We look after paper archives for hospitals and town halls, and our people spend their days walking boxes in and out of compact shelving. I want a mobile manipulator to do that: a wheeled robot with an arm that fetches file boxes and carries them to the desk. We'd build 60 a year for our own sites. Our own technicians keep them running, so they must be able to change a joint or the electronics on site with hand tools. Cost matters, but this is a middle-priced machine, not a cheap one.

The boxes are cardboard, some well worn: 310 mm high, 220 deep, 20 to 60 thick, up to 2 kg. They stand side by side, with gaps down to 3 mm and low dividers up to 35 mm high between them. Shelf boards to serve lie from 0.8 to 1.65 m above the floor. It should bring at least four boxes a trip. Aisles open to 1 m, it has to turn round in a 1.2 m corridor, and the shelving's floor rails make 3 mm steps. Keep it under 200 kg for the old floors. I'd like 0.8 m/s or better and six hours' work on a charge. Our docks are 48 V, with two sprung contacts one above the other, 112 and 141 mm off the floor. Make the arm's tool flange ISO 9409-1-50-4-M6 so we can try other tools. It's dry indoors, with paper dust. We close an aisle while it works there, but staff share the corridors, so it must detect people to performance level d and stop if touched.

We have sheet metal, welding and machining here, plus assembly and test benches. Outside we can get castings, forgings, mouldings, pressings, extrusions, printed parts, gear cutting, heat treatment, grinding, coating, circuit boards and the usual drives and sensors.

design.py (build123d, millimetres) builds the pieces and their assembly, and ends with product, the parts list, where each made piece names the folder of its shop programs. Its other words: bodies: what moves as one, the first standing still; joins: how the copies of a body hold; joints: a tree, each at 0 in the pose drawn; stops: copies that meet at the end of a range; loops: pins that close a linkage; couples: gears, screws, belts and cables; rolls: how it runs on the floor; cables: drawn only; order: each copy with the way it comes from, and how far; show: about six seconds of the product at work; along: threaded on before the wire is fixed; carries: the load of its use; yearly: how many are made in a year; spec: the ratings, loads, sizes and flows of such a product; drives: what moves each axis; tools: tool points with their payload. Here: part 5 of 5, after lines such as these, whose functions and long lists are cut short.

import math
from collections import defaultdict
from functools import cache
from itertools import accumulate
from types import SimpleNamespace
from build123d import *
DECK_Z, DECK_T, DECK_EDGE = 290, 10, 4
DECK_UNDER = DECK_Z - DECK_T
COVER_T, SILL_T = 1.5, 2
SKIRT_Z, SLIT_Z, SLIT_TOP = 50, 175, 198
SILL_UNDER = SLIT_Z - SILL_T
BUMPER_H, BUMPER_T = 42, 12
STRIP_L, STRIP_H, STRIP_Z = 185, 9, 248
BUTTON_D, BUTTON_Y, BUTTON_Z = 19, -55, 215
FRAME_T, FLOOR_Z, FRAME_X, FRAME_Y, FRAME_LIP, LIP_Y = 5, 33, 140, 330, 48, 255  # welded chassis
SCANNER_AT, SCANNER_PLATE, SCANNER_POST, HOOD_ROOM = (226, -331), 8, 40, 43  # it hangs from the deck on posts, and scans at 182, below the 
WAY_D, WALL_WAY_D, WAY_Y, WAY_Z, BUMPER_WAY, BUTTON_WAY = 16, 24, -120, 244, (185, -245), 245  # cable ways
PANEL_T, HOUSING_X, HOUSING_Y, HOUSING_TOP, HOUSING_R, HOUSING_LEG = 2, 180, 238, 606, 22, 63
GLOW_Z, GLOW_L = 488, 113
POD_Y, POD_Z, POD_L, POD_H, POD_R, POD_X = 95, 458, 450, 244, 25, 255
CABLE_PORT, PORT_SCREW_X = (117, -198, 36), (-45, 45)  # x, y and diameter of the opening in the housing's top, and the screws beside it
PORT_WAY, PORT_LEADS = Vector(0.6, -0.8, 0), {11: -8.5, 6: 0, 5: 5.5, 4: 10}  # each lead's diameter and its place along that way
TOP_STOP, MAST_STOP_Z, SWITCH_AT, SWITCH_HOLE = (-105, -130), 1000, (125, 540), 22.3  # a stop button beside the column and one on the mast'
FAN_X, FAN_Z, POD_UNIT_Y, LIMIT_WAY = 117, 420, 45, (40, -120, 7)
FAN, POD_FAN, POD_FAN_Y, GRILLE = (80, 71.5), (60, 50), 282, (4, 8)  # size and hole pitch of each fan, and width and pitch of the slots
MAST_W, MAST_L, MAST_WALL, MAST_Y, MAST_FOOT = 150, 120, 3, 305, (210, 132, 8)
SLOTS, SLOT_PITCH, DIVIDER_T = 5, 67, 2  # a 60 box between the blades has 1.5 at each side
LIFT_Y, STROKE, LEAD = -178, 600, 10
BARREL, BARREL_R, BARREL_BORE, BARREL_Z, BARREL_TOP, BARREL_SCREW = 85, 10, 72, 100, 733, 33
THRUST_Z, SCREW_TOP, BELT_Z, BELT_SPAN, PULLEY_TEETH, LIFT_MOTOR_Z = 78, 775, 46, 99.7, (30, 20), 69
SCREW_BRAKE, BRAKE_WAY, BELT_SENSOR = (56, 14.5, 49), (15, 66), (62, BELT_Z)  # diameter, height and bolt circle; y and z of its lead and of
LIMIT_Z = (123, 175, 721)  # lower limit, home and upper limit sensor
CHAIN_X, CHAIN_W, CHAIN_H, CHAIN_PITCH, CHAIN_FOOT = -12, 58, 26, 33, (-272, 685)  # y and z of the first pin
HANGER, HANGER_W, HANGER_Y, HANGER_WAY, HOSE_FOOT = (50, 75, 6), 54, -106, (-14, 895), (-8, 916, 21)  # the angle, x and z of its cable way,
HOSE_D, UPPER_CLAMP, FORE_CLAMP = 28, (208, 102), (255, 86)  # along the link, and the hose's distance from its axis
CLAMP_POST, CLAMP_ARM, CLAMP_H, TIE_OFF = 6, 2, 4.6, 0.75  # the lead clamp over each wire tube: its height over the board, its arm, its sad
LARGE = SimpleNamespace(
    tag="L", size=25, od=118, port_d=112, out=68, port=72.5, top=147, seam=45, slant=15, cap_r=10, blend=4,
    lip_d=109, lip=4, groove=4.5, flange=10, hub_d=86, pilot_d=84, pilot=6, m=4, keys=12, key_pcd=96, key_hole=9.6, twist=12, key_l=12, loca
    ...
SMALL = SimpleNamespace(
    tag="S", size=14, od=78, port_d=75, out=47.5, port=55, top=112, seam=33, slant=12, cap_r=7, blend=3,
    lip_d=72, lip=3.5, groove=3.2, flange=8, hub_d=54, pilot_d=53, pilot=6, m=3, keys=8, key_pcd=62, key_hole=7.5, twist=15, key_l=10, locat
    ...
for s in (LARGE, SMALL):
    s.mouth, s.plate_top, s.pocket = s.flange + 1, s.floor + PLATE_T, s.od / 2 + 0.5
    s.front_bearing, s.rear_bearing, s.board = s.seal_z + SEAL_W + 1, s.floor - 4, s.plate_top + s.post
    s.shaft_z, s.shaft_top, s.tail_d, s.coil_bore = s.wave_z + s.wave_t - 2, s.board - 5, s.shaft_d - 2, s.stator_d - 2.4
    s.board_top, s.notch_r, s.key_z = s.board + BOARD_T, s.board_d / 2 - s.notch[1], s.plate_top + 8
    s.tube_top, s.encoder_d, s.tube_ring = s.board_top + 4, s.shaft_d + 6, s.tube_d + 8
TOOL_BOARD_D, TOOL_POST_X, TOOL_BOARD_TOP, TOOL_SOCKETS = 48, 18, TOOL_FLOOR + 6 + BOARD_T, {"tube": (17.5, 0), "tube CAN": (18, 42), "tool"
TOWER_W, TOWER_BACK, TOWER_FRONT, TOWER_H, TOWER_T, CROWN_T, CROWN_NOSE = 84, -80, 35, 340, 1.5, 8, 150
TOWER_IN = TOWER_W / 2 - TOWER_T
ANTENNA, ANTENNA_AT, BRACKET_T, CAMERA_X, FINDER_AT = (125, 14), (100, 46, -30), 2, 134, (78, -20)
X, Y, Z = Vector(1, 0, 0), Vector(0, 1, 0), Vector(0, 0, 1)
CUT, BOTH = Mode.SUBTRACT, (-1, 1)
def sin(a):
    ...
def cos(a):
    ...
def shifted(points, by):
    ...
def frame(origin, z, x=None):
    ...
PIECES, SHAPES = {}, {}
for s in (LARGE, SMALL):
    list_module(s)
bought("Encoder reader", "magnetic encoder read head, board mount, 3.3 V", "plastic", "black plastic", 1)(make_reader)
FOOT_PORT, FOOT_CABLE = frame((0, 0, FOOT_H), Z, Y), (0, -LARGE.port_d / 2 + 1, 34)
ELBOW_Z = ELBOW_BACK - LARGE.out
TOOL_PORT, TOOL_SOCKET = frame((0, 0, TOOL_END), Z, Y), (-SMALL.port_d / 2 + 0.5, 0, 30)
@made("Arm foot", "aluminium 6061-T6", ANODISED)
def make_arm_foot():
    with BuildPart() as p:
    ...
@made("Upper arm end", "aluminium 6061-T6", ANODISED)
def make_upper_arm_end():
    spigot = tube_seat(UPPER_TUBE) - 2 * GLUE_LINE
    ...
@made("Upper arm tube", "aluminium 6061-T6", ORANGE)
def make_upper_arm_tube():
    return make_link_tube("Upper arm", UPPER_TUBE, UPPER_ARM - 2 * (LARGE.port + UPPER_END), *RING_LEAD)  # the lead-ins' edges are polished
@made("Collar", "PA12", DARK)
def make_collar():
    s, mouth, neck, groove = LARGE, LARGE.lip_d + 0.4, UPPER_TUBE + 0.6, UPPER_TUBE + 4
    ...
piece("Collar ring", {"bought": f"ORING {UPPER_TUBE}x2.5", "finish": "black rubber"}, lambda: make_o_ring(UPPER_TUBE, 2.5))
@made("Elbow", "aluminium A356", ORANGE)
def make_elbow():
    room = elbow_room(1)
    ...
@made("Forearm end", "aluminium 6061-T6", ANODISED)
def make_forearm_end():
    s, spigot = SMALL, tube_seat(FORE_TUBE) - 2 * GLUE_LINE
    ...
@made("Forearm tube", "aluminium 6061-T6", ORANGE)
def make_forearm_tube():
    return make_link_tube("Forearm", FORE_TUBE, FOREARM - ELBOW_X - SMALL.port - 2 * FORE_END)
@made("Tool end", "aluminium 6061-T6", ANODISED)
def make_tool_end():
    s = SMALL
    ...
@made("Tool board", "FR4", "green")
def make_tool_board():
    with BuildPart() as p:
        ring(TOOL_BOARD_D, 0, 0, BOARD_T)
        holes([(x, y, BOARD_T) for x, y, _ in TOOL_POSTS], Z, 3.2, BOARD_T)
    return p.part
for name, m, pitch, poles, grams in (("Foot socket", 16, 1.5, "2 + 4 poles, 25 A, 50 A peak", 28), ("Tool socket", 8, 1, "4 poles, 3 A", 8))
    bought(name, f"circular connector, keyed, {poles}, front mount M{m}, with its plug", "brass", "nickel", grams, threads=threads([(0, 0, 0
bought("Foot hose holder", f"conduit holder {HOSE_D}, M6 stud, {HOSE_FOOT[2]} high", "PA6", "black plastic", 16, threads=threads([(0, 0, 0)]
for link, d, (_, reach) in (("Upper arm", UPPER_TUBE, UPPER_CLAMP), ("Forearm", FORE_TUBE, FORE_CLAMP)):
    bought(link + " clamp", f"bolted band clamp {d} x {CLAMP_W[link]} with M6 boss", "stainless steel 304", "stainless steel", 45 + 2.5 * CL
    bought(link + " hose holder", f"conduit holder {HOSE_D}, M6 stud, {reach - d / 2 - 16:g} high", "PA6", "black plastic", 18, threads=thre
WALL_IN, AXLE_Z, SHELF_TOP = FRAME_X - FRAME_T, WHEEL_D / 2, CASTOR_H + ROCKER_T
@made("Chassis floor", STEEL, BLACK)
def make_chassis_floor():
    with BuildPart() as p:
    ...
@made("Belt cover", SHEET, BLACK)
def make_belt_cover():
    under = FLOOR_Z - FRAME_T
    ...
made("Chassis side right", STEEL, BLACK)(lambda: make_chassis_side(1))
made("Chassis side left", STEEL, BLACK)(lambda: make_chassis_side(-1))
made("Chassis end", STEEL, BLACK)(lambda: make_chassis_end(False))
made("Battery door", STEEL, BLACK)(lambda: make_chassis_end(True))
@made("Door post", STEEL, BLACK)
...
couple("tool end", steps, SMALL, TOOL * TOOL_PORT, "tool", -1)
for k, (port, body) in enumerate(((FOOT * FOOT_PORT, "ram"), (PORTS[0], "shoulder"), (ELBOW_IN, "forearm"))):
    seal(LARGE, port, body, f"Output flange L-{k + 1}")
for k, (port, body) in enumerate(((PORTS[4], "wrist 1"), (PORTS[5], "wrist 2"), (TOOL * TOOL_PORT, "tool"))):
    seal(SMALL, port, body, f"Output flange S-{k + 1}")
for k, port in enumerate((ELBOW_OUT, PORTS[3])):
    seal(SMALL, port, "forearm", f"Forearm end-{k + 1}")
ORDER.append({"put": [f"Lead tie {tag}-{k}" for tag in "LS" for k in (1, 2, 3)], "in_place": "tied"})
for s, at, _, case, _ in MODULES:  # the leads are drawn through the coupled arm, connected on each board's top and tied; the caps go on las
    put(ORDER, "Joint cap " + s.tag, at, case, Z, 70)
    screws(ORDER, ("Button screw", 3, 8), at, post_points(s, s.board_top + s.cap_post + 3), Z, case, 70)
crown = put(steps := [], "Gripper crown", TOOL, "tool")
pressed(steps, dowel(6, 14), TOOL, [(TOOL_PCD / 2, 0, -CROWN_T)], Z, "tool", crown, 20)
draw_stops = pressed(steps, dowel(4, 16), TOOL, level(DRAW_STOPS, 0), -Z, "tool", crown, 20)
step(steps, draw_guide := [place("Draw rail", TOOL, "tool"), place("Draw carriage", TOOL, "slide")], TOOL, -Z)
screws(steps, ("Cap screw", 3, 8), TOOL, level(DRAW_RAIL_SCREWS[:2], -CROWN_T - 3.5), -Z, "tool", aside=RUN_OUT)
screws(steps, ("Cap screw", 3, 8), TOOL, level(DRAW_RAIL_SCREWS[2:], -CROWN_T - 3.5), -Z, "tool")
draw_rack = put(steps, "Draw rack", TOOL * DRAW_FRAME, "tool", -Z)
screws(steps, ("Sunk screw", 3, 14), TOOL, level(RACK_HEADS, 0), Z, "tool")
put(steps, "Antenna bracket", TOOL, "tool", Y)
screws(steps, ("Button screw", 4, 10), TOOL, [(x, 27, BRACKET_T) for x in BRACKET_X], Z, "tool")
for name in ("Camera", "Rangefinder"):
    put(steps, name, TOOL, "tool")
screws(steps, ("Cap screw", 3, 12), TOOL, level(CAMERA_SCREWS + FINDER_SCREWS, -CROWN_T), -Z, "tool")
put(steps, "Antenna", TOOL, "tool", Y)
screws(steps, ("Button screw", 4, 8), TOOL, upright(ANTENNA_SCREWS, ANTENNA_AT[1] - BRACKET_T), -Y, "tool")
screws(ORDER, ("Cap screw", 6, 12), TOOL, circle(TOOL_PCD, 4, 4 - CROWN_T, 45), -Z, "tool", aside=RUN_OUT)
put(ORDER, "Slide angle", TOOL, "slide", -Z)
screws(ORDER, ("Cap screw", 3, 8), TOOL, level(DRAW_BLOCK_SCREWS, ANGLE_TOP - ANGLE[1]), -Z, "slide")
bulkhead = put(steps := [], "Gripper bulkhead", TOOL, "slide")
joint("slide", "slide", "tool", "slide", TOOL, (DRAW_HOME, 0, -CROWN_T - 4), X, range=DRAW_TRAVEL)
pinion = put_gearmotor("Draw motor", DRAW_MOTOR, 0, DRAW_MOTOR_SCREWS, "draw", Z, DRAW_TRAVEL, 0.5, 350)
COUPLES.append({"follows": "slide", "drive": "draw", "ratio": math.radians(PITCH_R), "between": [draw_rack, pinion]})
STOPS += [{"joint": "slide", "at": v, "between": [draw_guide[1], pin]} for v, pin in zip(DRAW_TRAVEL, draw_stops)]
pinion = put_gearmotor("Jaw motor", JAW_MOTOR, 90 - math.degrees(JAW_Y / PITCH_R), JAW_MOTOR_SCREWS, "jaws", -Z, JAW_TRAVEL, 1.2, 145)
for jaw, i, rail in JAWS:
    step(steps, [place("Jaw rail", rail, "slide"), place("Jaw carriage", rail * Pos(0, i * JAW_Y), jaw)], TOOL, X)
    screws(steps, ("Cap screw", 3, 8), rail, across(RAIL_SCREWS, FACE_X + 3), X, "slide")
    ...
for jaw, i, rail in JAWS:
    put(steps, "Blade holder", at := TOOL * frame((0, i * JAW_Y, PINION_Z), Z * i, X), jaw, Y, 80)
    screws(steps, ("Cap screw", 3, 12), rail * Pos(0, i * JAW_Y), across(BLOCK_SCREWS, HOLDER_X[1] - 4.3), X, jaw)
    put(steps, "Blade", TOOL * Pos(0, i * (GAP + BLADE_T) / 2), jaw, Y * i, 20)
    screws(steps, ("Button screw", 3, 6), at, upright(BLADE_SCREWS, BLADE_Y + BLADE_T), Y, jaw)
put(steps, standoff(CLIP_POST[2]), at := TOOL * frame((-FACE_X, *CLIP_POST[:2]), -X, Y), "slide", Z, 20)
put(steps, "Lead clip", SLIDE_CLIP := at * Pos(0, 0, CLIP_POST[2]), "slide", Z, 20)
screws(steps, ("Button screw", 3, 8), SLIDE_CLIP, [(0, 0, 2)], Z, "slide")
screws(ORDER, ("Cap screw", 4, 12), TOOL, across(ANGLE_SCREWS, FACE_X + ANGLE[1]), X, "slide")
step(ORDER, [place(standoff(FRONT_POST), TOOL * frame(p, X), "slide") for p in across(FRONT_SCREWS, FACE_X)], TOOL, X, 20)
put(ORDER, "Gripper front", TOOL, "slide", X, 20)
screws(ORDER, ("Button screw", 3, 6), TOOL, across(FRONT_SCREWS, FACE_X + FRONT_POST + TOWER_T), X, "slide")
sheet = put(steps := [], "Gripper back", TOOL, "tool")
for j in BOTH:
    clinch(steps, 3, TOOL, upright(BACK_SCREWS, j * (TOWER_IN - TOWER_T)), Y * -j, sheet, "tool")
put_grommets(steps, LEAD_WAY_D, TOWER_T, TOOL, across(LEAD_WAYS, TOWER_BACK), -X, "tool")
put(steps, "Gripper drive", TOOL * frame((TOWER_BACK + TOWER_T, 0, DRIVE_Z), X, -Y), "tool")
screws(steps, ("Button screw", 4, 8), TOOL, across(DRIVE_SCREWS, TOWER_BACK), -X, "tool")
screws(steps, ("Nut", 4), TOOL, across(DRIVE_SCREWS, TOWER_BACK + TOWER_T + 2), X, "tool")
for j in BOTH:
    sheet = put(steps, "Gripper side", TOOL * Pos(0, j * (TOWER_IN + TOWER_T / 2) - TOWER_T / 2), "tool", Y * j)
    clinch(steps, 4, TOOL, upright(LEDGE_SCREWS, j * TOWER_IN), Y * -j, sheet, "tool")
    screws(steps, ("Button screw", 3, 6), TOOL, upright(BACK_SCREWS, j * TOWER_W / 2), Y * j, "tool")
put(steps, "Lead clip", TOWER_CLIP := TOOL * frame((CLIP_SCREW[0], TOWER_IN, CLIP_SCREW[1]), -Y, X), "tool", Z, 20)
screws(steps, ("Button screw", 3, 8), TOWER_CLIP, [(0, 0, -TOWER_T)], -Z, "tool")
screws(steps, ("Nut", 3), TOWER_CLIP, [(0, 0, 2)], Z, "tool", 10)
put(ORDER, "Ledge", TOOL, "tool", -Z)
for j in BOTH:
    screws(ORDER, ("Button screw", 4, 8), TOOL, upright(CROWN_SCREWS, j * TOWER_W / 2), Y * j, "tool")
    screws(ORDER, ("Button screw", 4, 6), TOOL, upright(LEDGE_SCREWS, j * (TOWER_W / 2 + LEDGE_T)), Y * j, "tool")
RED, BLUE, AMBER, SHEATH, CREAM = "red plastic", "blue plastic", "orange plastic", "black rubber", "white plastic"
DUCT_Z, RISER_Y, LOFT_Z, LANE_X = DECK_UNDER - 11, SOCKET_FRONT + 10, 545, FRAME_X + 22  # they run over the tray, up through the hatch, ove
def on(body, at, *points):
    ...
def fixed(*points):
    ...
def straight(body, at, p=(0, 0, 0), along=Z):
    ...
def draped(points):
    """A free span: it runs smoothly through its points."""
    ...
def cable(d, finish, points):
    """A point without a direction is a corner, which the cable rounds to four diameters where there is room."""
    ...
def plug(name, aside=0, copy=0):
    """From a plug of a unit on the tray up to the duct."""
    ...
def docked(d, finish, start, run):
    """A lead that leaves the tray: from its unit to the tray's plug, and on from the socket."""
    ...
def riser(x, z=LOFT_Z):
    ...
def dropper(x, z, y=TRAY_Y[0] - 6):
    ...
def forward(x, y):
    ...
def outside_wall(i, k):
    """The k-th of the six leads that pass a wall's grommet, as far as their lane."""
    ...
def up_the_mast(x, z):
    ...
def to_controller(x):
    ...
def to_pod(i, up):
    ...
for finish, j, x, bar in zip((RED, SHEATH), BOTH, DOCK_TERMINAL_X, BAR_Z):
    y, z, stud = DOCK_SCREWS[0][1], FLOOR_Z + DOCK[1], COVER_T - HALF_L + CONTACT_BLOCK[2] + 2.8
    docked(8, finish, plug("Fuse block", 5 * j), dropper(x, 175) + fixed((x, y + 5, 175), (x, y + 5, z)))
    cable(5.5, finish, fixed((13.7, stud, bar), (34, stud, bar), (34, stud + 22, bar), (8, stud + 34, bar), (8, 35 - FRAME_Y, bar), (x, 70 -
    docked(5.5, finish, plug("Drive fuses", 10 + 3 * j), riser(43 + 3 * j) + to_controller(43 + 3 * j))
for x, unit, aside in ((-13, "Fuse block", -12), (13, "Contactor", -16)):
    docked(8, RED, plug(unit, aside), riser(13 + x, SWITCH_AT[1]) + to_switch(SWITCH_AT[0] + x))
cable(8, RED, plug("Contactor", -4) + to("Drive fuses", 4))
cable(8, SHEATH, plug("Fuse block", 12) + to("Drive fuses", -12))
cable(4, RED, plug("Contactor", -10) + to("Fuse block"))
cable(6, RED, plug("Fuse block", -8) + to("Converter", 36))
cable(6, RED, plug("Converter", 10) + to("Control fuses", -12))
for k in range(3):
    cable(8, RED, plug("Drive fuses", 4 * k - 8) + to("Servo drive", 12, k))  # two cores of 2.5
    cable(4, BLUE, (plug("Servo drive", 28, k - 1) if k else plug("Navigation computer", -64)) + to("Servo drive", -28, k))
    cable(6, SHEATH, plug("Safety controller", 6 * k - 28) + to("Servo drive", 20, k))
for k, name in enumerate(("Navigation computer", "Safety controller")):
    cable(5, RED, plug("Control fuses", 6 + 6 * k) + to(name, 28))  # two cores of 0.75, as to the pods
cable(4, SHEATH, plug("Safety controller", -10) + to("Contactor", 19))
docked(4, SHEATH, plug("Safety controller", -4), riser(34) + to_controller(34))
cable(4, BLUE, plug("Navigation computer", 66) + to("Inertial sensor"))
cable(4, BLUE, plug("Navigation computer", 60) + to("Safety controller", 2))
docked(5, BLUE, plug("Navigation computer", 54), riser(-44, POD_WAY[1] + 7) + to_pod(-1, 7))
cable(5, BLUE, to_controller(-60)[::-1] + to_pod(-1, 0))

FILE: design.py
cable(5, BLUE, to_pod(-1, 3)[::-1] + to_pod(1, 3))
cable(3, SHEATH, to_pod(-1, -3)[::-1] + fixed((-SIDE_X + 25, 0, POD_WAY[1] - 3), (-SIDE_X + 25, HOUSING_Y - 45, FAN_Z + 70), (-FAN_X, HOUSING_Y - 25, FAN_Z + 30), (-FAN_X, HOUSING_Y - 25, FAN_Z), (-FAN_X, HOUSING_Y, FAN_Z)))
docked(3, RED, plug("Control fuses", -8), riser(-10) + fixed((FAN_X - 25, HOUSING_Y - 15, LOFT_Z), (FAN_X - 25, HOUSING_Y - 15, FAN_Z + 40)))
x, y = SIDE_X + 12, POD_UNIT_Y + UNITS["Vision computer"][0][1] / 2
cable(3, RED, fixed((x, y, POD_Z + 50), (x, POD_FAN_Y, POD_Z + 50), (x, POD_FAN_Y, POD_Z + POD_FAN[0] / 2)))

# motors of base and lift: power, brake and encoder in one sheath
for k, (side, i) in zip((2, 0), SIDES):
    docked(7, AMBER, plug("Servo drive", 0, k), dropper(i * 52, 150) + on(side + " rocker", HERE, (i * 35, 0, 150), (i * 35, 0, AXLE_Z + 42)))
docked(7, AMBER, plug("Servo drive", 0, 1), dropper(75, LIFT_MOTOR_Z + 110, LIFT_Y + BELT_SPAN) + on("base", MOTOR, (42, 0, 110)))
for k, z in enumerate(LIMIT_Z):
    x, y, (u, v, _) = LIMIT_X + 4.5, LIFT_Y + BARREL / 2 + 3, LIMIT_WAY
    lane = forward(u, v) + fixed((u, v, z - 30), (u + 3, y, z)) if z > DECK_Z else forward(x + 24 - 4 * k, y) + fixed((x + 24 - 4 * k, y, z))
    docked(3, SHEATH, plug("Servo drive", 4 * k - 20, 1), lane + fixed((x, y, z)))
for x, (y, z), aside in ((SCREW_BRAKE[0] / 2 - 4, BRAKE_WAY, 6), (75, BELT_SENSOR, 10)):
    docked(3, SHEATH, plug("Safety controller", aside), dropper(100 + aside, 150, RISER_Y) + on("base", LIFT, (100 + aside, y, 120), (100 + aside, y, z), (x, y, z)))

# sensors, lights and buttons: the two ends of the base are alike
for end, i in zip(ENDS, (1, -1)):
    (u, v), low = BUMPER_WAY, SKIRT_Z + BUMPER_H / 2
    for k, (finish, z, unit, aside) in enumerate(((BLUE, WAY_Z + 9, "Navigation computer", 40 + 4 * i), (SHEATH, WAY_Z + 3, "Safety controller", 16 + 2 * i))):
        docked(5, finish, plug(unit, aside), outside_wall(i, k) + on("base", end * SCANNER, *[(x, 0, DECK_UNDER - z + down) for x, down in ((-90, 0), (-90, SCANNER_POST), (-50, SCANNER_POST))]))
    behind = [(LANE_X + 5, v + 40, WAY_Z), (u, v, WAY_Z), (u, v, SILL_UNDER - 13), (u, 30 - HALF_L, SILL_UNDER - 13)]  # it crosses the slit in the scanner's blind quarter
    docked(4, SHEATH, plug("Safety controller", 10 + 3 * i), outside_wall(i, 2) + on("base", end, *behind, (u, 30 - HALF_L, low), (u, -HALF_L, low)))
    docked(3, SHEATH, plug("Navigation computer", 8 + 2 * i), outside_wall(i, 3) + fixed(*[(i * x, 20, STRIP_Z) for x in (LANE_X, HALF_W - 5)]))
    button = [(LANE_X, BUTTON_Y, WAY_Z), (BUTTON_WAY, BUTTON_Y, WAY_Z), (BUTTON_WAY, BUTTON_Y, BUTTON_Z), (HALF_W + COVER_T - 28, BUTTON_Y, BUTTON_Z)]
    docked(3, SHEATH, plug("Safety controller", 26) if i > 0 else plug("Navigation computer"), outside_wall(i, 4) + on("base", end, *button))  # the right button resets, the left one starts
    lane = forward(70, WAY_Y) + fixed((70, -FRAME_Y + 60, STRIP_Z)) if i > 0 else outside_wall(1, 5) + fixed(*[(x, HALF_L - 30, STRIP_Z) for x in (LANE_X, 70)])
    docked(3, SHEATH, plug("Navigation computer", 16 + 2 * i), lane + fixed((70, i * (COVER_T + 5 - HALF_L), STRIP_Z)))
    docked(3, SHEATH, plug("Navigation computer", 2 * i - 8), riser(i * 52, GLOW_Z - 60) + fixed((i * GLOW_X, RISER_Y - 40, GLOW_Z), (i * GLOW_X, -HOUSING_Y, GLOW_Z)))
    docked(5, RED, plug("Control fuses", 3 * i - 2), riser(14 if i > 0 else -37, POD_WAY[1] - 7) + to_pod(i, -7))
docked(5, SHEATH, plug("Safety controller", 17), riser(-30, LOFT_Z - 80) + fixed((*TOP_STOP, LOFT_Z - 30), (*TOP_STOP, HOUSING_TOP - 47)))
docked(5, SHEATH, plug("Safety controller", 23), up_the_mast(9.5, MAST_STOP_Z - 200) + fixed((0, MAST_Y - 12, MAST_STOP_Z - 100), (0, MAST_Y - 12, MAST_STOP_Z), (0, MAST_BACK - 48, MAST_STOP_Z)))
for d, finish, start, x, aside in ((4, SHEATH, plug("Safety controller", 20), -23, -8), (3, RED, plug("Fuse block", 8), -17, 0), (3, RED, None, -75, 8)):  # the key's signals; 48 V to it, and on to the arm controller
    to_key = fixed(*[(aside - SWITCH_AT[0], y, SWITCH_AT[1]) for y in (CONTROLLER_Y, HOUSING_Y - 47)])
    docked(d, finish, start, riser(x) + to_key) if start else cable(d, finish, to_controller(x)[::-1] + to_key)
for k, (x, y) in enumerate(SLOT_SENSORS):
    u, z = 2.4 * (k - SLOTS // 2), MAST_WAY[2]
    docked(2.2, SHEATH, plug("Navigation computer", 4 * k - 40), up_the_mast(u, z) + fixed((u, MAST_FRONT - 25, z)) + on("base", RACK, (x, y, -26), (x, y, -6)))

# over the arch and through the chain; the sensors' leads go on in a hose along the arm
ARCH = [(126, -192, 719), (122, -204, 787), (82, -232, 826), (30, -262, 818)]
HOSE_START = Vector(HOSE_FOOT[0], LIFT_Y + HANGER_Y - HOSE_FOOT[2], HOSE_FOOT[1])
HOSE = [("ram", (6, -286, 1000)), ("shoulder", (56, -258, 1052)), ("shoulder", (118, -184, 1082)), ("upper arm", (104, -78, 1104)), 0,
        ("upper arm", (96, -36, 1330)), ("upper arm", (80, -56, 1428)), ("forearm", (-10, -104, 1486)), ("forearm", (-140, -158, 1428)), 1]
HOLDERS = [straight(body, at, (reach, 0, 0)) for body, at, (_, reach) in zip(("upper arm", "forearm"), CLAMPS, (UPPER_CLAMP, FORE_CLAMP))]
TIES = [frame((*CABLE_PORT[:2], HOUSING_TOP + 36), Z, PORT_WAY), frame(ARCH[1], (-0.28, -0.21, 0.94), PORT_WAY)]
ORDER.append({"put": [place("Cable tie", at, "base") for at in TIES], "in_place": "tied"})


def through_chain(aside):
    """From under the housing's top to the chain's moving end."""
    side = PORT_WAY * aside
    x, y, _ = Vector(*CABLE_PORT[:2]) + side
    low, high = (straight("base", at, (aside, 0, 0)) for at in TIES)
    arch = low + fixed(Vector(ARCH[0]) + side) + high + fixed(*shifted(ARCH[2:], side)) + straight("base", CHAIN_ENDS[0], (aside, -CHAIN_EAR - 12, 0), Y)
    inside = [p for k, at in enumerate(LINKS) for p in straight(f"chain {k + 1}", at, (aside, CHAIN_PITCH / 2, 0), Y)]
    return fixed((x, y, LOFT_Z)) + draped(arch) + inside + straight("ram", CHAIN_ENDS[1], (aside, CHAIN_EAR, 0), Y)


def along_arm(aside=0):
    points = [HOLDERS[p][0] if p in (0, 1) else (p[0], Vector(p[1])) for p in HOSE]
    points = draped([("ram", HOSE_START + Z * 10 * j, Z) for j in BOTH] + points) + straight("forearm", CLAMPS[1], (FORE_CLAMP[1], 0, 45))
    return [(body, p + PORT_WAY * aside, w) for body, p, w in points]


cable(HOSE_D, SHEATH, along_arm())
socket = Vector(point(FOOT, Vector(FOOT_CABLE) - Y * 10))
cable(11, SHEATH, to_controller(CABLE_PORT[0])[::-1] + through_chain(PORT_LEADS[11]) + on("ram", HERE, (HANGER_WAY[0] - 3, LIFT_Y + HANGER_Y, HANGER_WAY[1] + 6), socket))
# Past the hose's end, the camera's and the rangefinder's leads arch over the wrist in a sleeve; the antenna's hangs down its near side
SLEEVE_D, SLEEVE = 14, [("forearm", (-352, -146, 1256)), ("wrist 1", (-364, -84, 1268)), ("wrist 2", (-384, -32, 1240)), ("wrist 2", (-416, -14, 1186))]


def over_wrist(aside=0):
    points = along_arm()[-1:] + [(body, Vector(p)) for body, p in SLEEVE] + straight("tool", TOOL, (72, 6, 62), -Z)
    return [(body, p + X * aside, w) for body, p, w in draped(points)]


cable(SLEEVE_D, SHEATH, over_wrist())
for d, up, j, end in ((6, -3, -1, [(72, 9, 44), (88, 26, 14), (CAMERA_X - 12.5, 26, 14)]),
                      (4, -10, 1, [(72, 4, 54), (44, FINDER_AT[1] + 10, 42), (44, FINDER_AT[1], 12), (FINDER_AT[0] - 18, FINDER_AT[1], 12)])):
    aside = PORT_LEADS[d]
    cable(d, SHEATH, to_pod(1, up)[::-1] + through_chain(aside) + along_arm(aside - 5)[:-1] + over_wrist(2.5 * j) + on("tool", TOOL, *end))
aside = PORT_LEADS[5]
wrist = along_arm(aside - 5)[-1:] + on("wrist 1", HERE, (-372, -194, 1218)) + on("wrist 2", HERE, (-424, -196, 1145)) + straight("tool", TOOL, (-62, 45, 14), Vector(1, 0.25, -0.25).normalized())
cable(5, SHEATH, to_pod(1, 9)[::-1] + through_chain(aside) + along_arm(aside - 5)[:-1] + draped(wrist) + on("tool", TOOL, (-30, 53, 6), (5, 53, -10), (ANTENNA_AT[0] - ANTENNA[0] / 2, 53, -10)))


# inside the arm: a red and a black 48 V lead and a blue CAN pair go from board to board, and twist in the wire tubes.
# The 48 V leads end in ferrules and the pair in a 4 mm plug, so that finished leads pass the tubes
def lead_end(socket, z, outward=0, aside=0):
    r, angle = socket
    return Vector(r + outward, aside, z).rotate(Axis.Z, angle)


def into_terminal(s, socket, top, j, facing):
    """The end of a 48 V lead in a terminal of size s, whose mouth looks outward (1) or inward (-1), and the corner before it."""
    pitch, half, height = s.terminal
    return [lead_end(socket, top + height, facing * (half + run), facing * (j + 0.5) * pitch) for run in (0, 3.3 * s.lead)]


def over_notch(s, socket, y, aside=0):
    """From an upright plug over to the board's notch."""
    z = s.board_top + 15
    return [lead_end(socket, s.board_top, 0, aside), lead_end(socket, z, 0, aside), (s.notch_r + 3, y, z)]


def by_port(k, j):
    """From joint k's board down through its notch and out through its port."""
    s, at, _, case, _ = MODULES[k]
    x, y = s.notch_r + 4, (s.lead + 0.1) * j
    start = over_notch(s, s.sockets["port CAN"], y) if j > 0 else [into_terminal(s, s.sockets["port"], s.board_top, j, 1)[0], (x, y, s.board_top + s.terminal[2])]
    high, low, a, b = (6, -0.5, 3, 4.5) if s is LARGE else (4, -3, 5, 7)
    return on(case, at, *start, (x, y, s.window_z + high), (s.pocket + a, y, s.window_z + low), (s.pocket + b, 0.7 * s.lead * j, s.out))


def by_tube(k, j, outlet="tube"):
    """From joint k's board in an arch to the lead clamp, and out through the wire tube."""
    s, at, flange, case, output = MODULES[k]
    size, (r, rise), saddle = s if outlet == "tube" else SMALL, s.arch, s.board_top + CLAMP_POST + CLAMP_H
    inward = -X.rotate(Axis.Z, s.sockets[outlet][1])
    across_tube = Z.cross(inward) * (j + 0.5) * size.lead + inward * size.lead / 4 if j < 1 else inward * -s.bundle / 4
    if j > 0:
        start, over = lead_end(s.sockets["tube CAN"], s.board_top), saddle + 0.8 * r
        arch = on(case, at, start, (start.X, start.Y, over), across_tube + Z * over)
    else:
        mouth = into_terminal(size, s.sockets[outlet], s.board_top, j, -1)[0]
        foot = mouth + inward * ((across_tube - mouth).dot(inward) - r * (2 * sin(rise) + 1))
        knee, crest = foot + (inward * sin(rise) + Z * (1 - cos(rise))) * r, across_tube - inward * r + Z * (mouth.Z + 2 * r * (1 - cos(rise)))
        runs = [(mouth, inward)] * ((foot - mouth).length > 1) + [(foot, inward), (knee, inward * cos(rise) + Z * sin(rise)), (crest, inward), (crest + (inward - Z) * r, -Z)]
        arch = [q for p, along in runs for q in straight(case, at, p, along)]
    return arch + straight(case, at, across_tube + Z * (saddle - CLAMP_H), -Z) + straight(output, flange, (0.7 * size.lead * j, 0, s.web), -Z)


def back(points):
    return [(body, p, *(-w for w in given)) for body, p, *given in points[::-1]]


for j, finish in ((-1, RED), (0, SHEATH), (1, BLUE)):
    big, small = (2.6, 2) if finish == BLUE else (LARGE.lead, SMALL.lead)  # 4 and 0.75 square millimetres
    cable(big, finish, on("ram", FOOT, Vector(FOOT_CABLE) + Vector(big * j, 9, 0), (0, 0, FOOT_CABLE[2])) + back(by_tube(0, j)))
    cable(big, finish, by_port(0, j) + back(by_tube(1, j)))
    cable(big, finish, by_port(1, j) + back(by_port(2, j)))
    cable(small, finish, by_tube(2, j, "wrist") + on("forearm", ELBOW, (0, 0, ELBOW_Z)) + back(by_port(3, j)))
    for k in (3, 4):
        cable(small, finish, by_tube(k, j) + back(by_port(k + 1, j)))
    end = [lead_end(TOOL_SOCKETS["tube CAN"], TOOL_BOARD_TOP)] if j > 0 else into_terminal(SMALL, TOOL_SOCKETS["tube"], TOOL_BOARD_TOP, j, -1)
    cable(small, finish, by_tube(5, j) + on("tool", TOOL, end[-1] + Z * 11, *end[::-1]))
for s, at, _, case, _ in MODULES:
    x, top, rise = s.coil_bore / 2 - 2, s.stack_z + s.stack + s.coil, s.notch_r + 3
    for k in (-1, 0, 1):
        y, lane = s.wire * k - 2, s.wire * (k - 1.5) - 1.5 * s.lead
        flat = lead_end(s.sockets["motor"], s.board_top + 3) + Vector(7.5, 3.5 * k)  # the large plug lies on the board
        end = [(rise, lane, flat.Z), flat + X * 12, flat] if s is LARGE else over_notch(s, s.sockets["motor"], lane, 2.5 * k)[::-1]
        cable(s.wire, AMBER, on(case, at, (x, y, top), (x, y, s.floor - 1), (rise, y, s.plate_top + 2), (rise, lane, s.board - 6), *end))
    x, y, z = s.brake_d / 2 - 2, 1.5 * s.lead + 1.5, s.plate_top + s.brake_h
    cable(1.4, SHEATH, on(case, at, (x, y, z), (x, y, z + 5), (rise, y, s.board - 3), *over_notch(s, s.sockets["brake"], y)[::-1]))

# gripper
x, _, z = TOOL_SOCKET
cable(2.4, SHEATH, on("tool", TOOL, lead_end(TOOL_SOCKETS["tool"], TOOL_BOARD_TOP), lead_end(TOOL_SOCKETS["tool"], z), (x + 9, 0, z)))
(_, high), (_, low), (side, foot) = LEAD_WAYS
face, top = TOWER_BACK + TOWER_T + UNITS["Gripper drive"][0][2], DRIVE_Z + UNITS["Gripper drive"][0][1] / 2
down_the_back = [((x - 10, 0, z), -X), ((TOWER_BACK - 8, side, -12), -Z), ((TOWER_BACK - 5, side, low), -Z), ((TOWER_BACK - 18, side, foot + 17), -Z), ((TOWER_BACK - 1, side, foot), X),
                 ((TOWER_BACK + 16, side, foot + 17), Z), ((TOWER_BACK + 10, side - 4, 2 * DRIVE_Z - top), Z)]
cable(5, SHEATH, [q for p, along in down_the_back for q in straight("tool", TOOL, p, along)])
# The white leads swing between a clip on the tower and one on the slide, which stands as far behind it when in as before it when out: the span changes by 15 only
for j, motor in zip(BOTH, (DRAW_MOTOR, JAW_MOTOR)):
    y, end, eye = 2.2 * j, Vector(point(motor, (15, 91, -FACE_X - 14))), (CLIP_LEG + 1.9 * j, 0, CLIP_D / 2 + 1)
    outside = draped(straight("tool", TOOL, (TOWER_BACK, y, high), -X) + on("tool", TOOL, (TOWER_BACK - 36, 6 + y, high - 36), (TOWER_BACK - 65, 14 + 2 * y, low + 50)) + straight("tool", TOOL, (TOWER_BACK - 10, y, low), X))
    lane, loft, clip = TOWER_IN - 7 + y, -CROWN_T - 14, CLIP_SCREW[0] + eye[0]
    inside = on("tool", TOOL, (TOWER_BACK + 18, y, low), (TOWER_BACK + 18, lane, low + 45), (TOWER_BACK + 18, lane, loft), (clip, lane, loft)) + straight("tool", TOWER_CLIP, eye, -Y) + straight("slide", SLIDE_CLIP, eye, Y)
    x, turn = -FACE_X - CLIP_POST[2] - eye[2], CLIP_POST[1] - 24
    plug_in = on("slide", TOOL, (x, CLIP_POST[0] + eye[0], turn), (x, y, turn), (x, y, end.Z), *[(end.X - 12, end.Y + 12, end.Z), (end.X, end.Y + 12, end.Z)] * (j > 0), end)
    cable(4, CREAM, on("tool", TOOL, (face, y, top - 7), (face + 14, y, top - 7), (face + 14, y, high)) + outside + inside + plug_in)

def copies(name):
    return [at * SHAPES[name]() for at in PLACES[name]]


if __name__ == "__main__":
    assembly = Compound(children=[
        *copies("Chassis floor"),  # Chassis floor
        *copies("Chassis side right"),  # Chassis side right
        *copies("Chassis side left"),  # Chassis side left
        *copies("Chassis end"),  # Chassis end
        *copies("Door post"),  # Door post
        *copies("Battery guide"),  # Battery guide
        *copies("Castor shelf"),  # Castor shelf
        *copies("Castor gusset"),  # Castor gusset
        *copies("Sill plate"),  # Sill plate
        *copies("Grommet 24x5"),  # Grommet 24x5
        *copies("Grommet 16x2"),  # Grommet 16x2
        *copies("Grommet 55x5"),  # Grommet 55x5
        *copies("Castor plate"),  # Castor plate
        *copies("Castor fork"),  # Castor fork
        *copies("Castor wheel"),  # Castor wheel
        *copies("Button screw M6x10"),  # Button screw M6x10
        *copies("Rocker pin"),  # Rocker pin
        *copies("Rocker stop"),  # Rocker stop
        *copies("Cap screw M6x12"),  # Cap screw M6x12
        *copies("Rocker web"),  # Rocker web
        *copies("Rocker boss"),  # Rocker boss
        *copies("Rocker shelf"),  # Rocker shelf
        *copies("Rocker bush"),  # Rocker bush
        *copies("Wheel motor"),  # Wheel motor
        *copies("Wheel motor output"),  # Wheel motor output
        *copies("Cap screw M5x14"),  # Cap screw M5x14
        *copies("Drive wheel"),  # Drive wheel
        *copies("Cap screw M6x20"),  # Cap screw M6x20
        *copies("Rocker washer"),  # Rocker washer
        *copies("Cap screw M8x16"),  # Cap screw M8x16
        *copies("Skirt stay"),  # Skirt stay
        *copies("Cap screw M6x10"),  # Cap screw M6x10
        *copies("Lift foot"),  # Lift foot
        *copies("Thrust bearing inner"),  # Thrust bearing inner
        *copies("Thrust bearing outer"),  # Thrust bearing outer
        *copies("Thrust cap"),  # Thrust cap
        *copies("Sunk screw M4x12"),  # Sunk screw M4x12
        *copies("Lower buffer"),  # Lower buffer
        *copies("Dowel 4x16"),  # Dowel 4x16
        *copies("Ball screw"),  # Ball screw
        *copies("Ball nut"),  # Ball nut
        *copies("Piston"),  # Piston
        *copies("Piston magnet"),  # Piston magnet
        *copies("Screw steady"),  # Screw steady
        *copies("Steady washer"),  # Steady washer
        *copies("Button screw M8x16"),  # Button screw M8x16
        *copies("Ram"),  # Ram
        *copies("Dowel 5x16"),  # Dowel 5x16
        *copies("Dowel 6x14"),  # Dowel 6x14
        *copies("Cap screw M6x30"),  # Cap screw M6x30
        *copies("Gib"),  # Gib
        *copies("Gib spring"),  # Gib spring
        *copies("Lock nut"),  # Lock nut
        *copies("Lift barrel"),  # Lift barrel
        *copies("Cap screw M6x40"),  # Cap screw M6x40
        *copies("Limit sensor"),  # Limit sensor
        *copies("Cap screw M3x10"),  # Cap screw M3x10
        *copies("Key 4x28"),  # Key 4x28
        *copies("Screw brake"),  # Screw brake
        *copies("Screw brake disc"),  # Screw brake disc
        *copies("Cap screw M3x20"),  # Cap screw M3x20
        *copies("Screw pulley"),  # Screw pulley
        *copies("Pulley washer"),  # Pulley washer
        *copies("Button screw M4x12"),  # Button screw M4x12
        *copies("Belt sensor"),  # Belt sensor
        *copies("Sensor nut"),  # Sensor nut
        *copies("Lift motor"),  # Lift motor
        *copies("Lift motor shaft"),  # Lift motor shaft
        *copies("Key 5x16"),  # Key 5x16
        *copies("Motor pulley"),  # Motor pulley
        *copies("Set screw M4x8"),  # Set screw M4x8
        *copies("Motor plate"),  # Motor plate
        *copies("Lift belt"),  # Lift belt
        *copies("Button screw M8x20"),  # Button screw M8x20
        *copies("Belt cover"),  # Belt cover
        *copies("Button screw M5x8"),  # Button screw M5x8
        *copies("Battery socket"),  # Battery socket
        *copies("Button screw M5x12"),  # Button screw M5x12
        *copies("Battery"),  # Battery
        *copies("Hex screw M5x8"),  # Hex screw M5x8
        *copies("Tray socket"),  # Tray socket
        *copies("Deck"),  # Deck
        *copies("Grommet 40x10"),  # Grommet 40x10
        *copies("Scanner plate"),  # Scanner plate
        *copies("Scanner"),  # Scanner
        *copies("Scanner post"),  # Scanner post
        *copies("Sunk screw M5x16"),  # Sunk screw M5x16
        *copies("Cap screw M3x12"),  # Cap screw M3x12
        *copies("Deck plug"),  # Deck plug
        *copies("Electronics tray"),  # Electronics tray
        *copies("Clinch nut M4"),  # Clinch nut M4
        *copies("Clinch nut M5"),  # Clinch nut M5
        *copies("Servo drive"),  # Servo drive
        *copies("Cap screw M4x8"),  # Cap screw M4x8
        *copies("Navigation computer"),  # Navigation computer
        *copies("Inertial sensor"),  # Inertial sensor
        *copies("Safety controller"),  # Safety controller
        *copies("Converter"),  # Converter
        *copies("Control fuses"),  # Control fuses
        *copies("Fuse block"),  # Fuse block
        *copies("Contactor"),  # Contactor
        *copies("Drive fuses"),  # Drive fuses
        *copies("Tray plug"),  # Tray plug
        *copies("Button screw M5x10"),  # Button screw M5x10
        *copies("Battery door"),  # Battery door
        *copies("Upper band"),  # Upper band
        *copies("Clinch nut M3"),  # Clinch nut M3
        *copies("Status light"),  # Status light
        *copies("Button screw M3x6"),  # Button screw M3x6
        *copies("Front skirt"),  # Front skirt
        *copies("Sill"),  # Sill
        *copies("Skirt rib"),  # Skirt rib
        *copies("Contact block"),  # Contact block
        *copies("Contact bar"),  # Contact bar
        *copies("Sunk screw M5x25"),  # Sunk screw M5x25
        *copies("Sunk screw M5x30"),  # Sunk screw M5x30
        *copies("Nut M5"),  # Nut M5
        *copies("Contact sleeve"),  # Contact sleeve
        *copies("Ring terminal"),  # Ring terminal
        *copies("Spring washer M5"),  # Spring washer M5
        *copies("Bumper"),  # Bumper
        *copies("Cap screw M5x8"),  # Cap screw M5x8
        *copies("Rear skirt"),  # Rear skirt
        *copies("Side panel"),  # Side panel
        *copies("Push button"),  # Push button
        *copies("Button nut"),  # Button nut
        *copies("Column clamp"),  # Column clamp
        *copies("Cap screw M8x20"),  # Cap screw M8x20
        *copies("Set screw M6x12"),  # Set screw M6x12
        *copies("Arm controller"),  # Arm controller
        *copies("Housing front"),  # Housing front
        *copies("Housing back"),  # Housing back
        *copies("Radio antenna"),  # Radio antenna
        *copies("Front panel"),  # Front panel
        *copies("Plinth panel"),  # Plinth panel
        *copies("Work light"),  # Work light
        *copies("Fan"),  # Fan
        *copies("Button screw M4x10"),  # Button screw M4x10
        *copies("Main switch"),  # Main switch
        *copies("Main contacts"),  # Main contacts
        *copies("Release key"),  # Release key
        *copies("Release contacts"),  # Release contacts
        *copies("Housing top"),  # Housing top
        *copies("Cable entry"),  # Cable entry
        *copies("Button screw M4x8"),  # Button screw M4x8
        *copies("Grommet 7x2"),  # Grommet 7x2
        *copies("Stop button"),  # Stop button
        *copies("Stop contacts"),  # Stop contacts
        *copies("Housing side"),  # Housing side
        *copies("Pod wall"),  # Pod wall
        *copies("Grommet 30x2"),  # Grommet 30x2
        *copies("Vision computer"),  # Vision computer
        *copies("Pod fan"),  # Pod fan
        *copies("Pod lid"),  # Pod lid
        *copies("Button screw M4x6"),  # Button screw M4x6
        *copies("Radio and switch"),  # Radio and switch
        *copies("Mast foot"),  # Mast foot
        *copies("Mast"),  # Mast
        *copies("Grommet 20x3"),  # Grommet 20x3
        *copies("Rack tray"),  # Rack tray
        *copies("Divider"),  # Divider
        *copies("Rack bracket"),  # Rack bracket
        *copies("Slot leaf"),  # Slot leaf
        *copies("Rivet 2x2.8"),  # Rivet 2x2.8
        *copies("Rivet 2x3.4"),  # Rivet 2x3.4
        *copies("Slot sensor"),  # Slot sensor
        *copies("Guide sleeve"),  # Guide sleeve
        *copies("Ram bush"),  # Ram bush
        *copies("Ram wiper"),  # Ram wiper
        *copies("Upper buffer"),  # Upper buffer
        *copies("Cap screw M6x25"),  # Cap screw M6x25
        *copies("Chain anchor"),  # Chain anchor
        *copies("Cap screw M4x20"),  # Cap screw M4x20
        *copies("Lift head"),  # Lift head
        *copies("Chain hanger"),  # Chain hanger
        *copies("Button screw M5x16"),  # Button screw M5x16
        *copies("Foot hose holder"),  # Foot hose holder
        *copies("Chain foot"),  # Chain foot
        *copies("Chain head"),  # Chain head
        *copies("Chain link"),  # Chain link
        *copies("Arm foot"),  # Arm foot
        *copies("Foot socket"),  # Foot socket
        *copies("Cap screw M8x25"),  # Cap screw M8x25
        *copies("Washer M4"),  # Washer M4
        *copies("Hex screw M4x12"),  # Hex screw M4x12
        *copies("Joint housing L"),  # Joint housing L
        *copies("Stator L"),  # Stator L
        *copies("Windings L"),  # Windings L
        *copies("Motor shaft L"),  # Motor shaft L
        *copies("Rotor L"),  # Rotor L
        *copies("Rotor bearing L inner"),  # Rotor bearing L inner
        *copies("Rotor bearing L outer"),  # Rotor bearing L outer
        *copies("Front flange L"),  # Front flange L
        *copies("Shaft seal L"),  # Shaft seal L
        *copies("Wave generator L"),  # Wave generator L
        *copies("O-ring 75x1"),  # O-ring 75x1
        *copies("Flexspline L"),  # Flexspline L
        *copies("Circular spline L"),  # Circular spline L
        *copies("Cap screw M4x35"),  # Cap screw M4x35
        *copies("Rear flange L"),  # Rear flange L
        *copies("Cap screw M4x14"),  # Cap screw M4x14
        *copies("O-ring 64x1"),  # O-ring 64x1
        *copies("Output flange L"),  # Output flange L
        *copies("Cap screw M4x16"),  # Cap screw M4x16
        *copies("O-ring 16x1"),  # O-ring 16x1
        *copies("Wire tube L"),  # Wire tube L
        *copies("Cap screw M2.5x6"),  # Cap screw M2.5x6
        *copies("Tube seal L"),  # Tube seal L
        *copies("Key 3x10"),  # Key 3x10
        *copies("Brake L"),  # Brake L
        *copies("Brake disc L"),  # Brake disc L
        *copies("Set screw M3x4"),  # Set screw M3x4
        *copies("Motor encoder ring L"),  # Motor encoder ring L
        *copies("Standoff M3x30"),  # Standoff M3x30
        *copies("Drive board L"),  # Drive board L
        *copies("Encoder reader"),  # Encoder reader
        *copies("Output encoder ring L"),  # Output encoder ring L
        *copies("Tube liner L"),  # Tube liner L
        *copies("Standoff M3x25"),  # Standoff M3x25
        *copies("Standoff M3x6"),  # Standoff M3x6
        *copies("Lead clamp L"),  # Lead clamp L
        *copies("Standoff M3x17"),  # Standoff M3x17
        *copies("Lead tie L"),  # Lead tie L
        *copies("Set screw M3x16"),  # Set screw M3x16
        *copies("Upper arm tube"),  # Upper arm tube
        *copies("Upper arm clamp"),  # Upper arm clamp
        *copies("Upper arm hose holder"),  # Upper arm hose holder
        *copies("Collar"),  # Collar
        *copies("Collar ring"),  # Collar ring
        *copies("Upper arm end"),  # Upper arm end
        *copies("Dowel 4x6"),  # Dowel 4x6
        *copies("Elbow"),  # Elbow
        *copies("Washer M3"),  # Washer M3
        *copies("Hex screw M3x10"),  # Hex screw M3x10
        *copies("Forearm tube"),  # Forearm tube
        *copies("Forearm clamp"),  # Forearm clamp
        *copies("Forearm hose holder"),  # Forearm hose holder
        *copies("Forearm end"),  # Forearm end
        *copies("Set screw M3x12"),  # Set screw M3x12
        *copies("Joint housing S"),  # Joint housing S
        *copies("Stator S"),  # Stator S
        *copies("Windings S"),  # Windings S
        *copies("Motor shaft S"),  # Motor shaft S
        *copies("Rotor S"),  # Rotor S
        *copies("Rotor bearing S inner"),  # Rotor bearing S inner
        *copies("Rotor bearing S outer"),  # Rotor bearing S outer
        *copies("Front flange S"),  # Front flange S
        *copies("Shaft seal S"),  # Shaft seal S
        *copies("Wave generator S"),  # Wave generator S
        *copies("Cap screw M2x8"),  # Cap screw M2x8
        *copies("O-ring 45x1"),  # O-ring 45x1
        *copies("Flexspline S"),  # Flexspline S
        *copies("Circular spline S"),  # Circular spline S
        *copies("Cap screw M3x25"),  # Cap screw M3x25
        *copies("Rear flange S"),  # Rear flange S
        *copies("O-ring 37x1"),  # O-ring 37x1
        *copies("Output flange S"),  # Output flange S
        *copies("O-ring 10x1"),  # O-ring 10x1
        *copies("Wire tube S"),  # Wire tube S
        *copies("Tube seal S"),  # Tube seal S
        *copies("Brake S"),  # Brake S
        *copies("Brake disc S"),  # Brake disc S
        *copies("Cap screw M3x16"),  # Cap screw M3x16
        *copies("Motor encoder ring S"),  # Motor encoder ring S
        *copies("Drive board S"),  # Drive board S
        *copies("Output encoder ring S"),  # Output encoder ring S
        *copies("Tube liner S"),  # Tube liner S
        *copies("Standoff M3x15"),  # Standoff M3x15
        *copies("Lead clamp S"),  # Lead clamp S
        *copies("Standoff M3x7"),  # Standoff M3x7
        *copies("Lead tie S"),  # Lead tie S
        *copies("Tool end"),  # Tool end
        *copies("Tool board"),  # Tool board
        *copies("Tool socket"),  # Tool socket
        *copies("Gap ring L"),  # Gap ring L
        *copies("Seal band L"),  # Seal band L
        *copies("Gap ring S"),  # Gap ring S
        *copies("Seal band S"),  # Seal band S
        *copies("Joint cap L"),  # Joint cap L
        *copies("Button screw M3x8"),  # Button screw M3x8
        *copies("Joint cap S"),  # Joint cap S
        *copies("Gripper crown"),  # Gripper crown
        *copies("Draw rail"),  # Draw rail
        *copies("Draw carriage"),  # Draw carriage
        *copies("Cap screw M3x8"),  # Cap screw M3x8
        *copies("Draw rack"),  # Draw rack
        *copies("Sunk screw M3x14"),  # Sunk screw M3x14
        *copies("Antenna bracket"),  # Antenna bracket
        *copies("Camera"),  # Camera
        *copies("Rangefinder"),  # Rangefinder
        *copies("Antenna"),  # Antenna
        *copies("Slide angle"),  # Slide angle
        *copies("Gripper bulkhead"),  # Gripper bulkhead
        *copies("Draw motor"),  # Draw motor
        *copies("Draw motor shaft"),  # Draw motor shaft
        *copies("Gripper pinion"),  # Gripper pinion
        *copies("Set screw M3x5"),  # Set screw M3x5
        *copies("Jaw motor"),  # Jaw motor
        *copies("Jaw motor shaft"),  # Jaw motor shaft
        *copies("Jaw rail"),  # Jaw rail
        *copies("Jaw carriage"),  # Jaw carriage
        *copies("Dowel 5x24"),  # Dowel 5x24
        *copies("Jaw rack"),  # Jaw rack
        *copies("Blade holder"),  # Blade holder
        *copies("Blade"),  # Blade
        *copies("Standoff M3x40"),  # Standoff M3x40
        *copies("Lead clip"),  # Lead clip
        *copies("Cap screw M4x12"),  # Cap screw M4x12
        *copies("Gripper front"),  # Gripper front
        *copies("Gripper back"),  # Gripper back
        *copies("Grommet 14x1.5"),  # Grommet 14x1.5
        *copies("Gripper drive"),  # Gripper drive
        *copies("Nut M4"),  # Nut M4
        *copies("Gripper side"),  # Gripper side
        *copies("Nut M3"),  # Nut M3
        *copies("Ledge"),  # Ledge
        *copies("Cable tie"),  # Cable tie
    ])

product = {
    "name": "Archive-handling mobile manipulator",
    "yearly": 60,
    "pieces": PIECES,
    "bodies": BODIES,
    "joins": JOINS,
    "joints": JOINTS,
    "stops": STOPS,
    "couples": COUPLES,
    "drives": DRIVES,
    "rolls": {"along": [0, 1, 0], "wheels": WHEELS},
    "loops": LOOPS,
    "tools": [{"on": "Ledge-1", "at": point(TOOL, (165, 0, -188)), "payload_kg": 2}],  # the arm's 5 kg, less the gripper
    "carries": [{"on": [tray], "newtons": 100}, {"on": ["Ledge-1"], "newtons": 20}],
    # Every lead that leaves the electronics tray passes its docking connector.
    # 48 V, 80 A: battery, drawer socket, main fuse, main switch; behind it the converter (10 A fuse), the brake release (3 A fuse) and, through the contactor, the drive fuses.
    #   The two contact bars go to the battery's charging port, which its management board keeps dead until the charger answers.
    # 48 V, 20 A fuse each: three servo drives (15 A, 45 A peak) for the wheel motors and the lift motor, each with its brake and encoder in the orange cable.
    # 48 V, 30 A fuse: the arm controller (25 A, 50 A peak), which feeds J1 to J3 over the black arm cable and red and black leads of 4 square millimetres, with the blue CAN pair.
    # 48 V, 7 A fuse on J3's board: J4 to J6 and the tool board, over leads of 0.75.
    # Each drive board: three half bridges for its motor (amber leads; 8 A, 19 A peak in a large joint), two current amplifiers, a switch for its brake (black lead), and both encoder readers.
    # 48 V, 3 A fuse, ahead of the contactor: through the release key to the arm controller, which passes 2.5 A to the arm's bus, for the boards and the six brakes (1.5 A).
    # 24 V, 15 A: converter to the control fuses, which limit each branch: safety controller 6 A, navigation computer 4, vision computer 4, radio 1 and the housing's fan 1.
    # 24 V, 2 A, fused on the tool board: the gripper drive, and its white leads to the jaw motor and the draw motor.
    # Navigation computer: the scanners' data, inertial sensor, slot sensors, the left push button (start), status and work lights, CAN to the drives. Lift drive: three limit sensors.
    # Vision computer: camera, tag antenna and rangefinder, through chain and hose, and the pod's fan. Radio: its antenna on the housing's back.
    # Safety controller: both scanners' safety outputs, both wheels' encoders, both stop buttons, both bumpers, the belt sensor, the release key and the right push button (reset).
    #   It drops the contactor, the screw brake and the safe torque off of the drives and of the arm controller, and gives them all their 24 V.
    #   After a stop button, a bumper or the belt sensor it stays off until the reset button is pressed and let go; motion then waits for the start button.
    #   The scanners' field grows with the speed: 600 at 1 m/s (150 to react, 310 to stop at 1.6 m/s2, 140 to spare). It drives with the lift down.
    #   In front the field counts from the cable chain's loop, 135 past the bumper; on the arm's side it reaches 330 from the bumper at 1 m/s, 140 past the resting arm.
    #   A 1 m aisle leaves only 102 at each side: there the field has to be narrower, and how the controller knows that the aisle is closed is still open.
    #   The arm and the lift run only while nobody is within 3 m. At 182 the scanners see legs, and anybody who lies flat; the aisles are closed while it works.
    #   With the contactor open, the key held left opens the wheels' brakes. Held right, it feeds the arm, whose brakes are pulsed with the torque off, so that it can be pushed away;
    #   the reset button held with it opens the lift's two brakes from the 24 V rail instead, with the motor's windings shorted, so that the ram creeps and can be moved.
    #   A flat battery keeps a reserve for this.
    "cables": CABLES,
    "order": ORDER,
    "show": [{"move": {"roll": 300}, "seconds": 1},
             {"move": {"lift": 320, "J1": 7.5, "J2": -4.8, "J3": 7.8, "J4": 3, "J6": 76.5, "jaws": -12}, "seconds": 1.4},
             {"move": {"J1": 5.7, "J2": -16.4, "J3": 22.6, "J4": 6.3, "J6": 78.3}, "seconds": 0.5},
             {"move": {"draw": 620}, "seconds": 0.7},
             {"move": {"jaws": -36}, "seconds": 0.3},
             {"move": {"draw": 0}, "seconds": 0.7},
             {"move": {"J1": 9.6, "J2": 7.2, "J3": -0.8, "J4": 6.5, "J6": 74.4}, "seconds": 0.6},
             {"move": {"lift": 250, "J1": -39, "J2": 36, "J3": 6.6, "J4": 48.4, "J5": -8.2, "J6": 33.4}, "seconds": 1.2},
             {"move": {"draw": 620}, "seconds": 0.7},
             {"move": {"jaws": -26}, "seconds": 0.2}],
    "spec": {"grams": 160000, "volts": 48, "run_hours": 6},
}
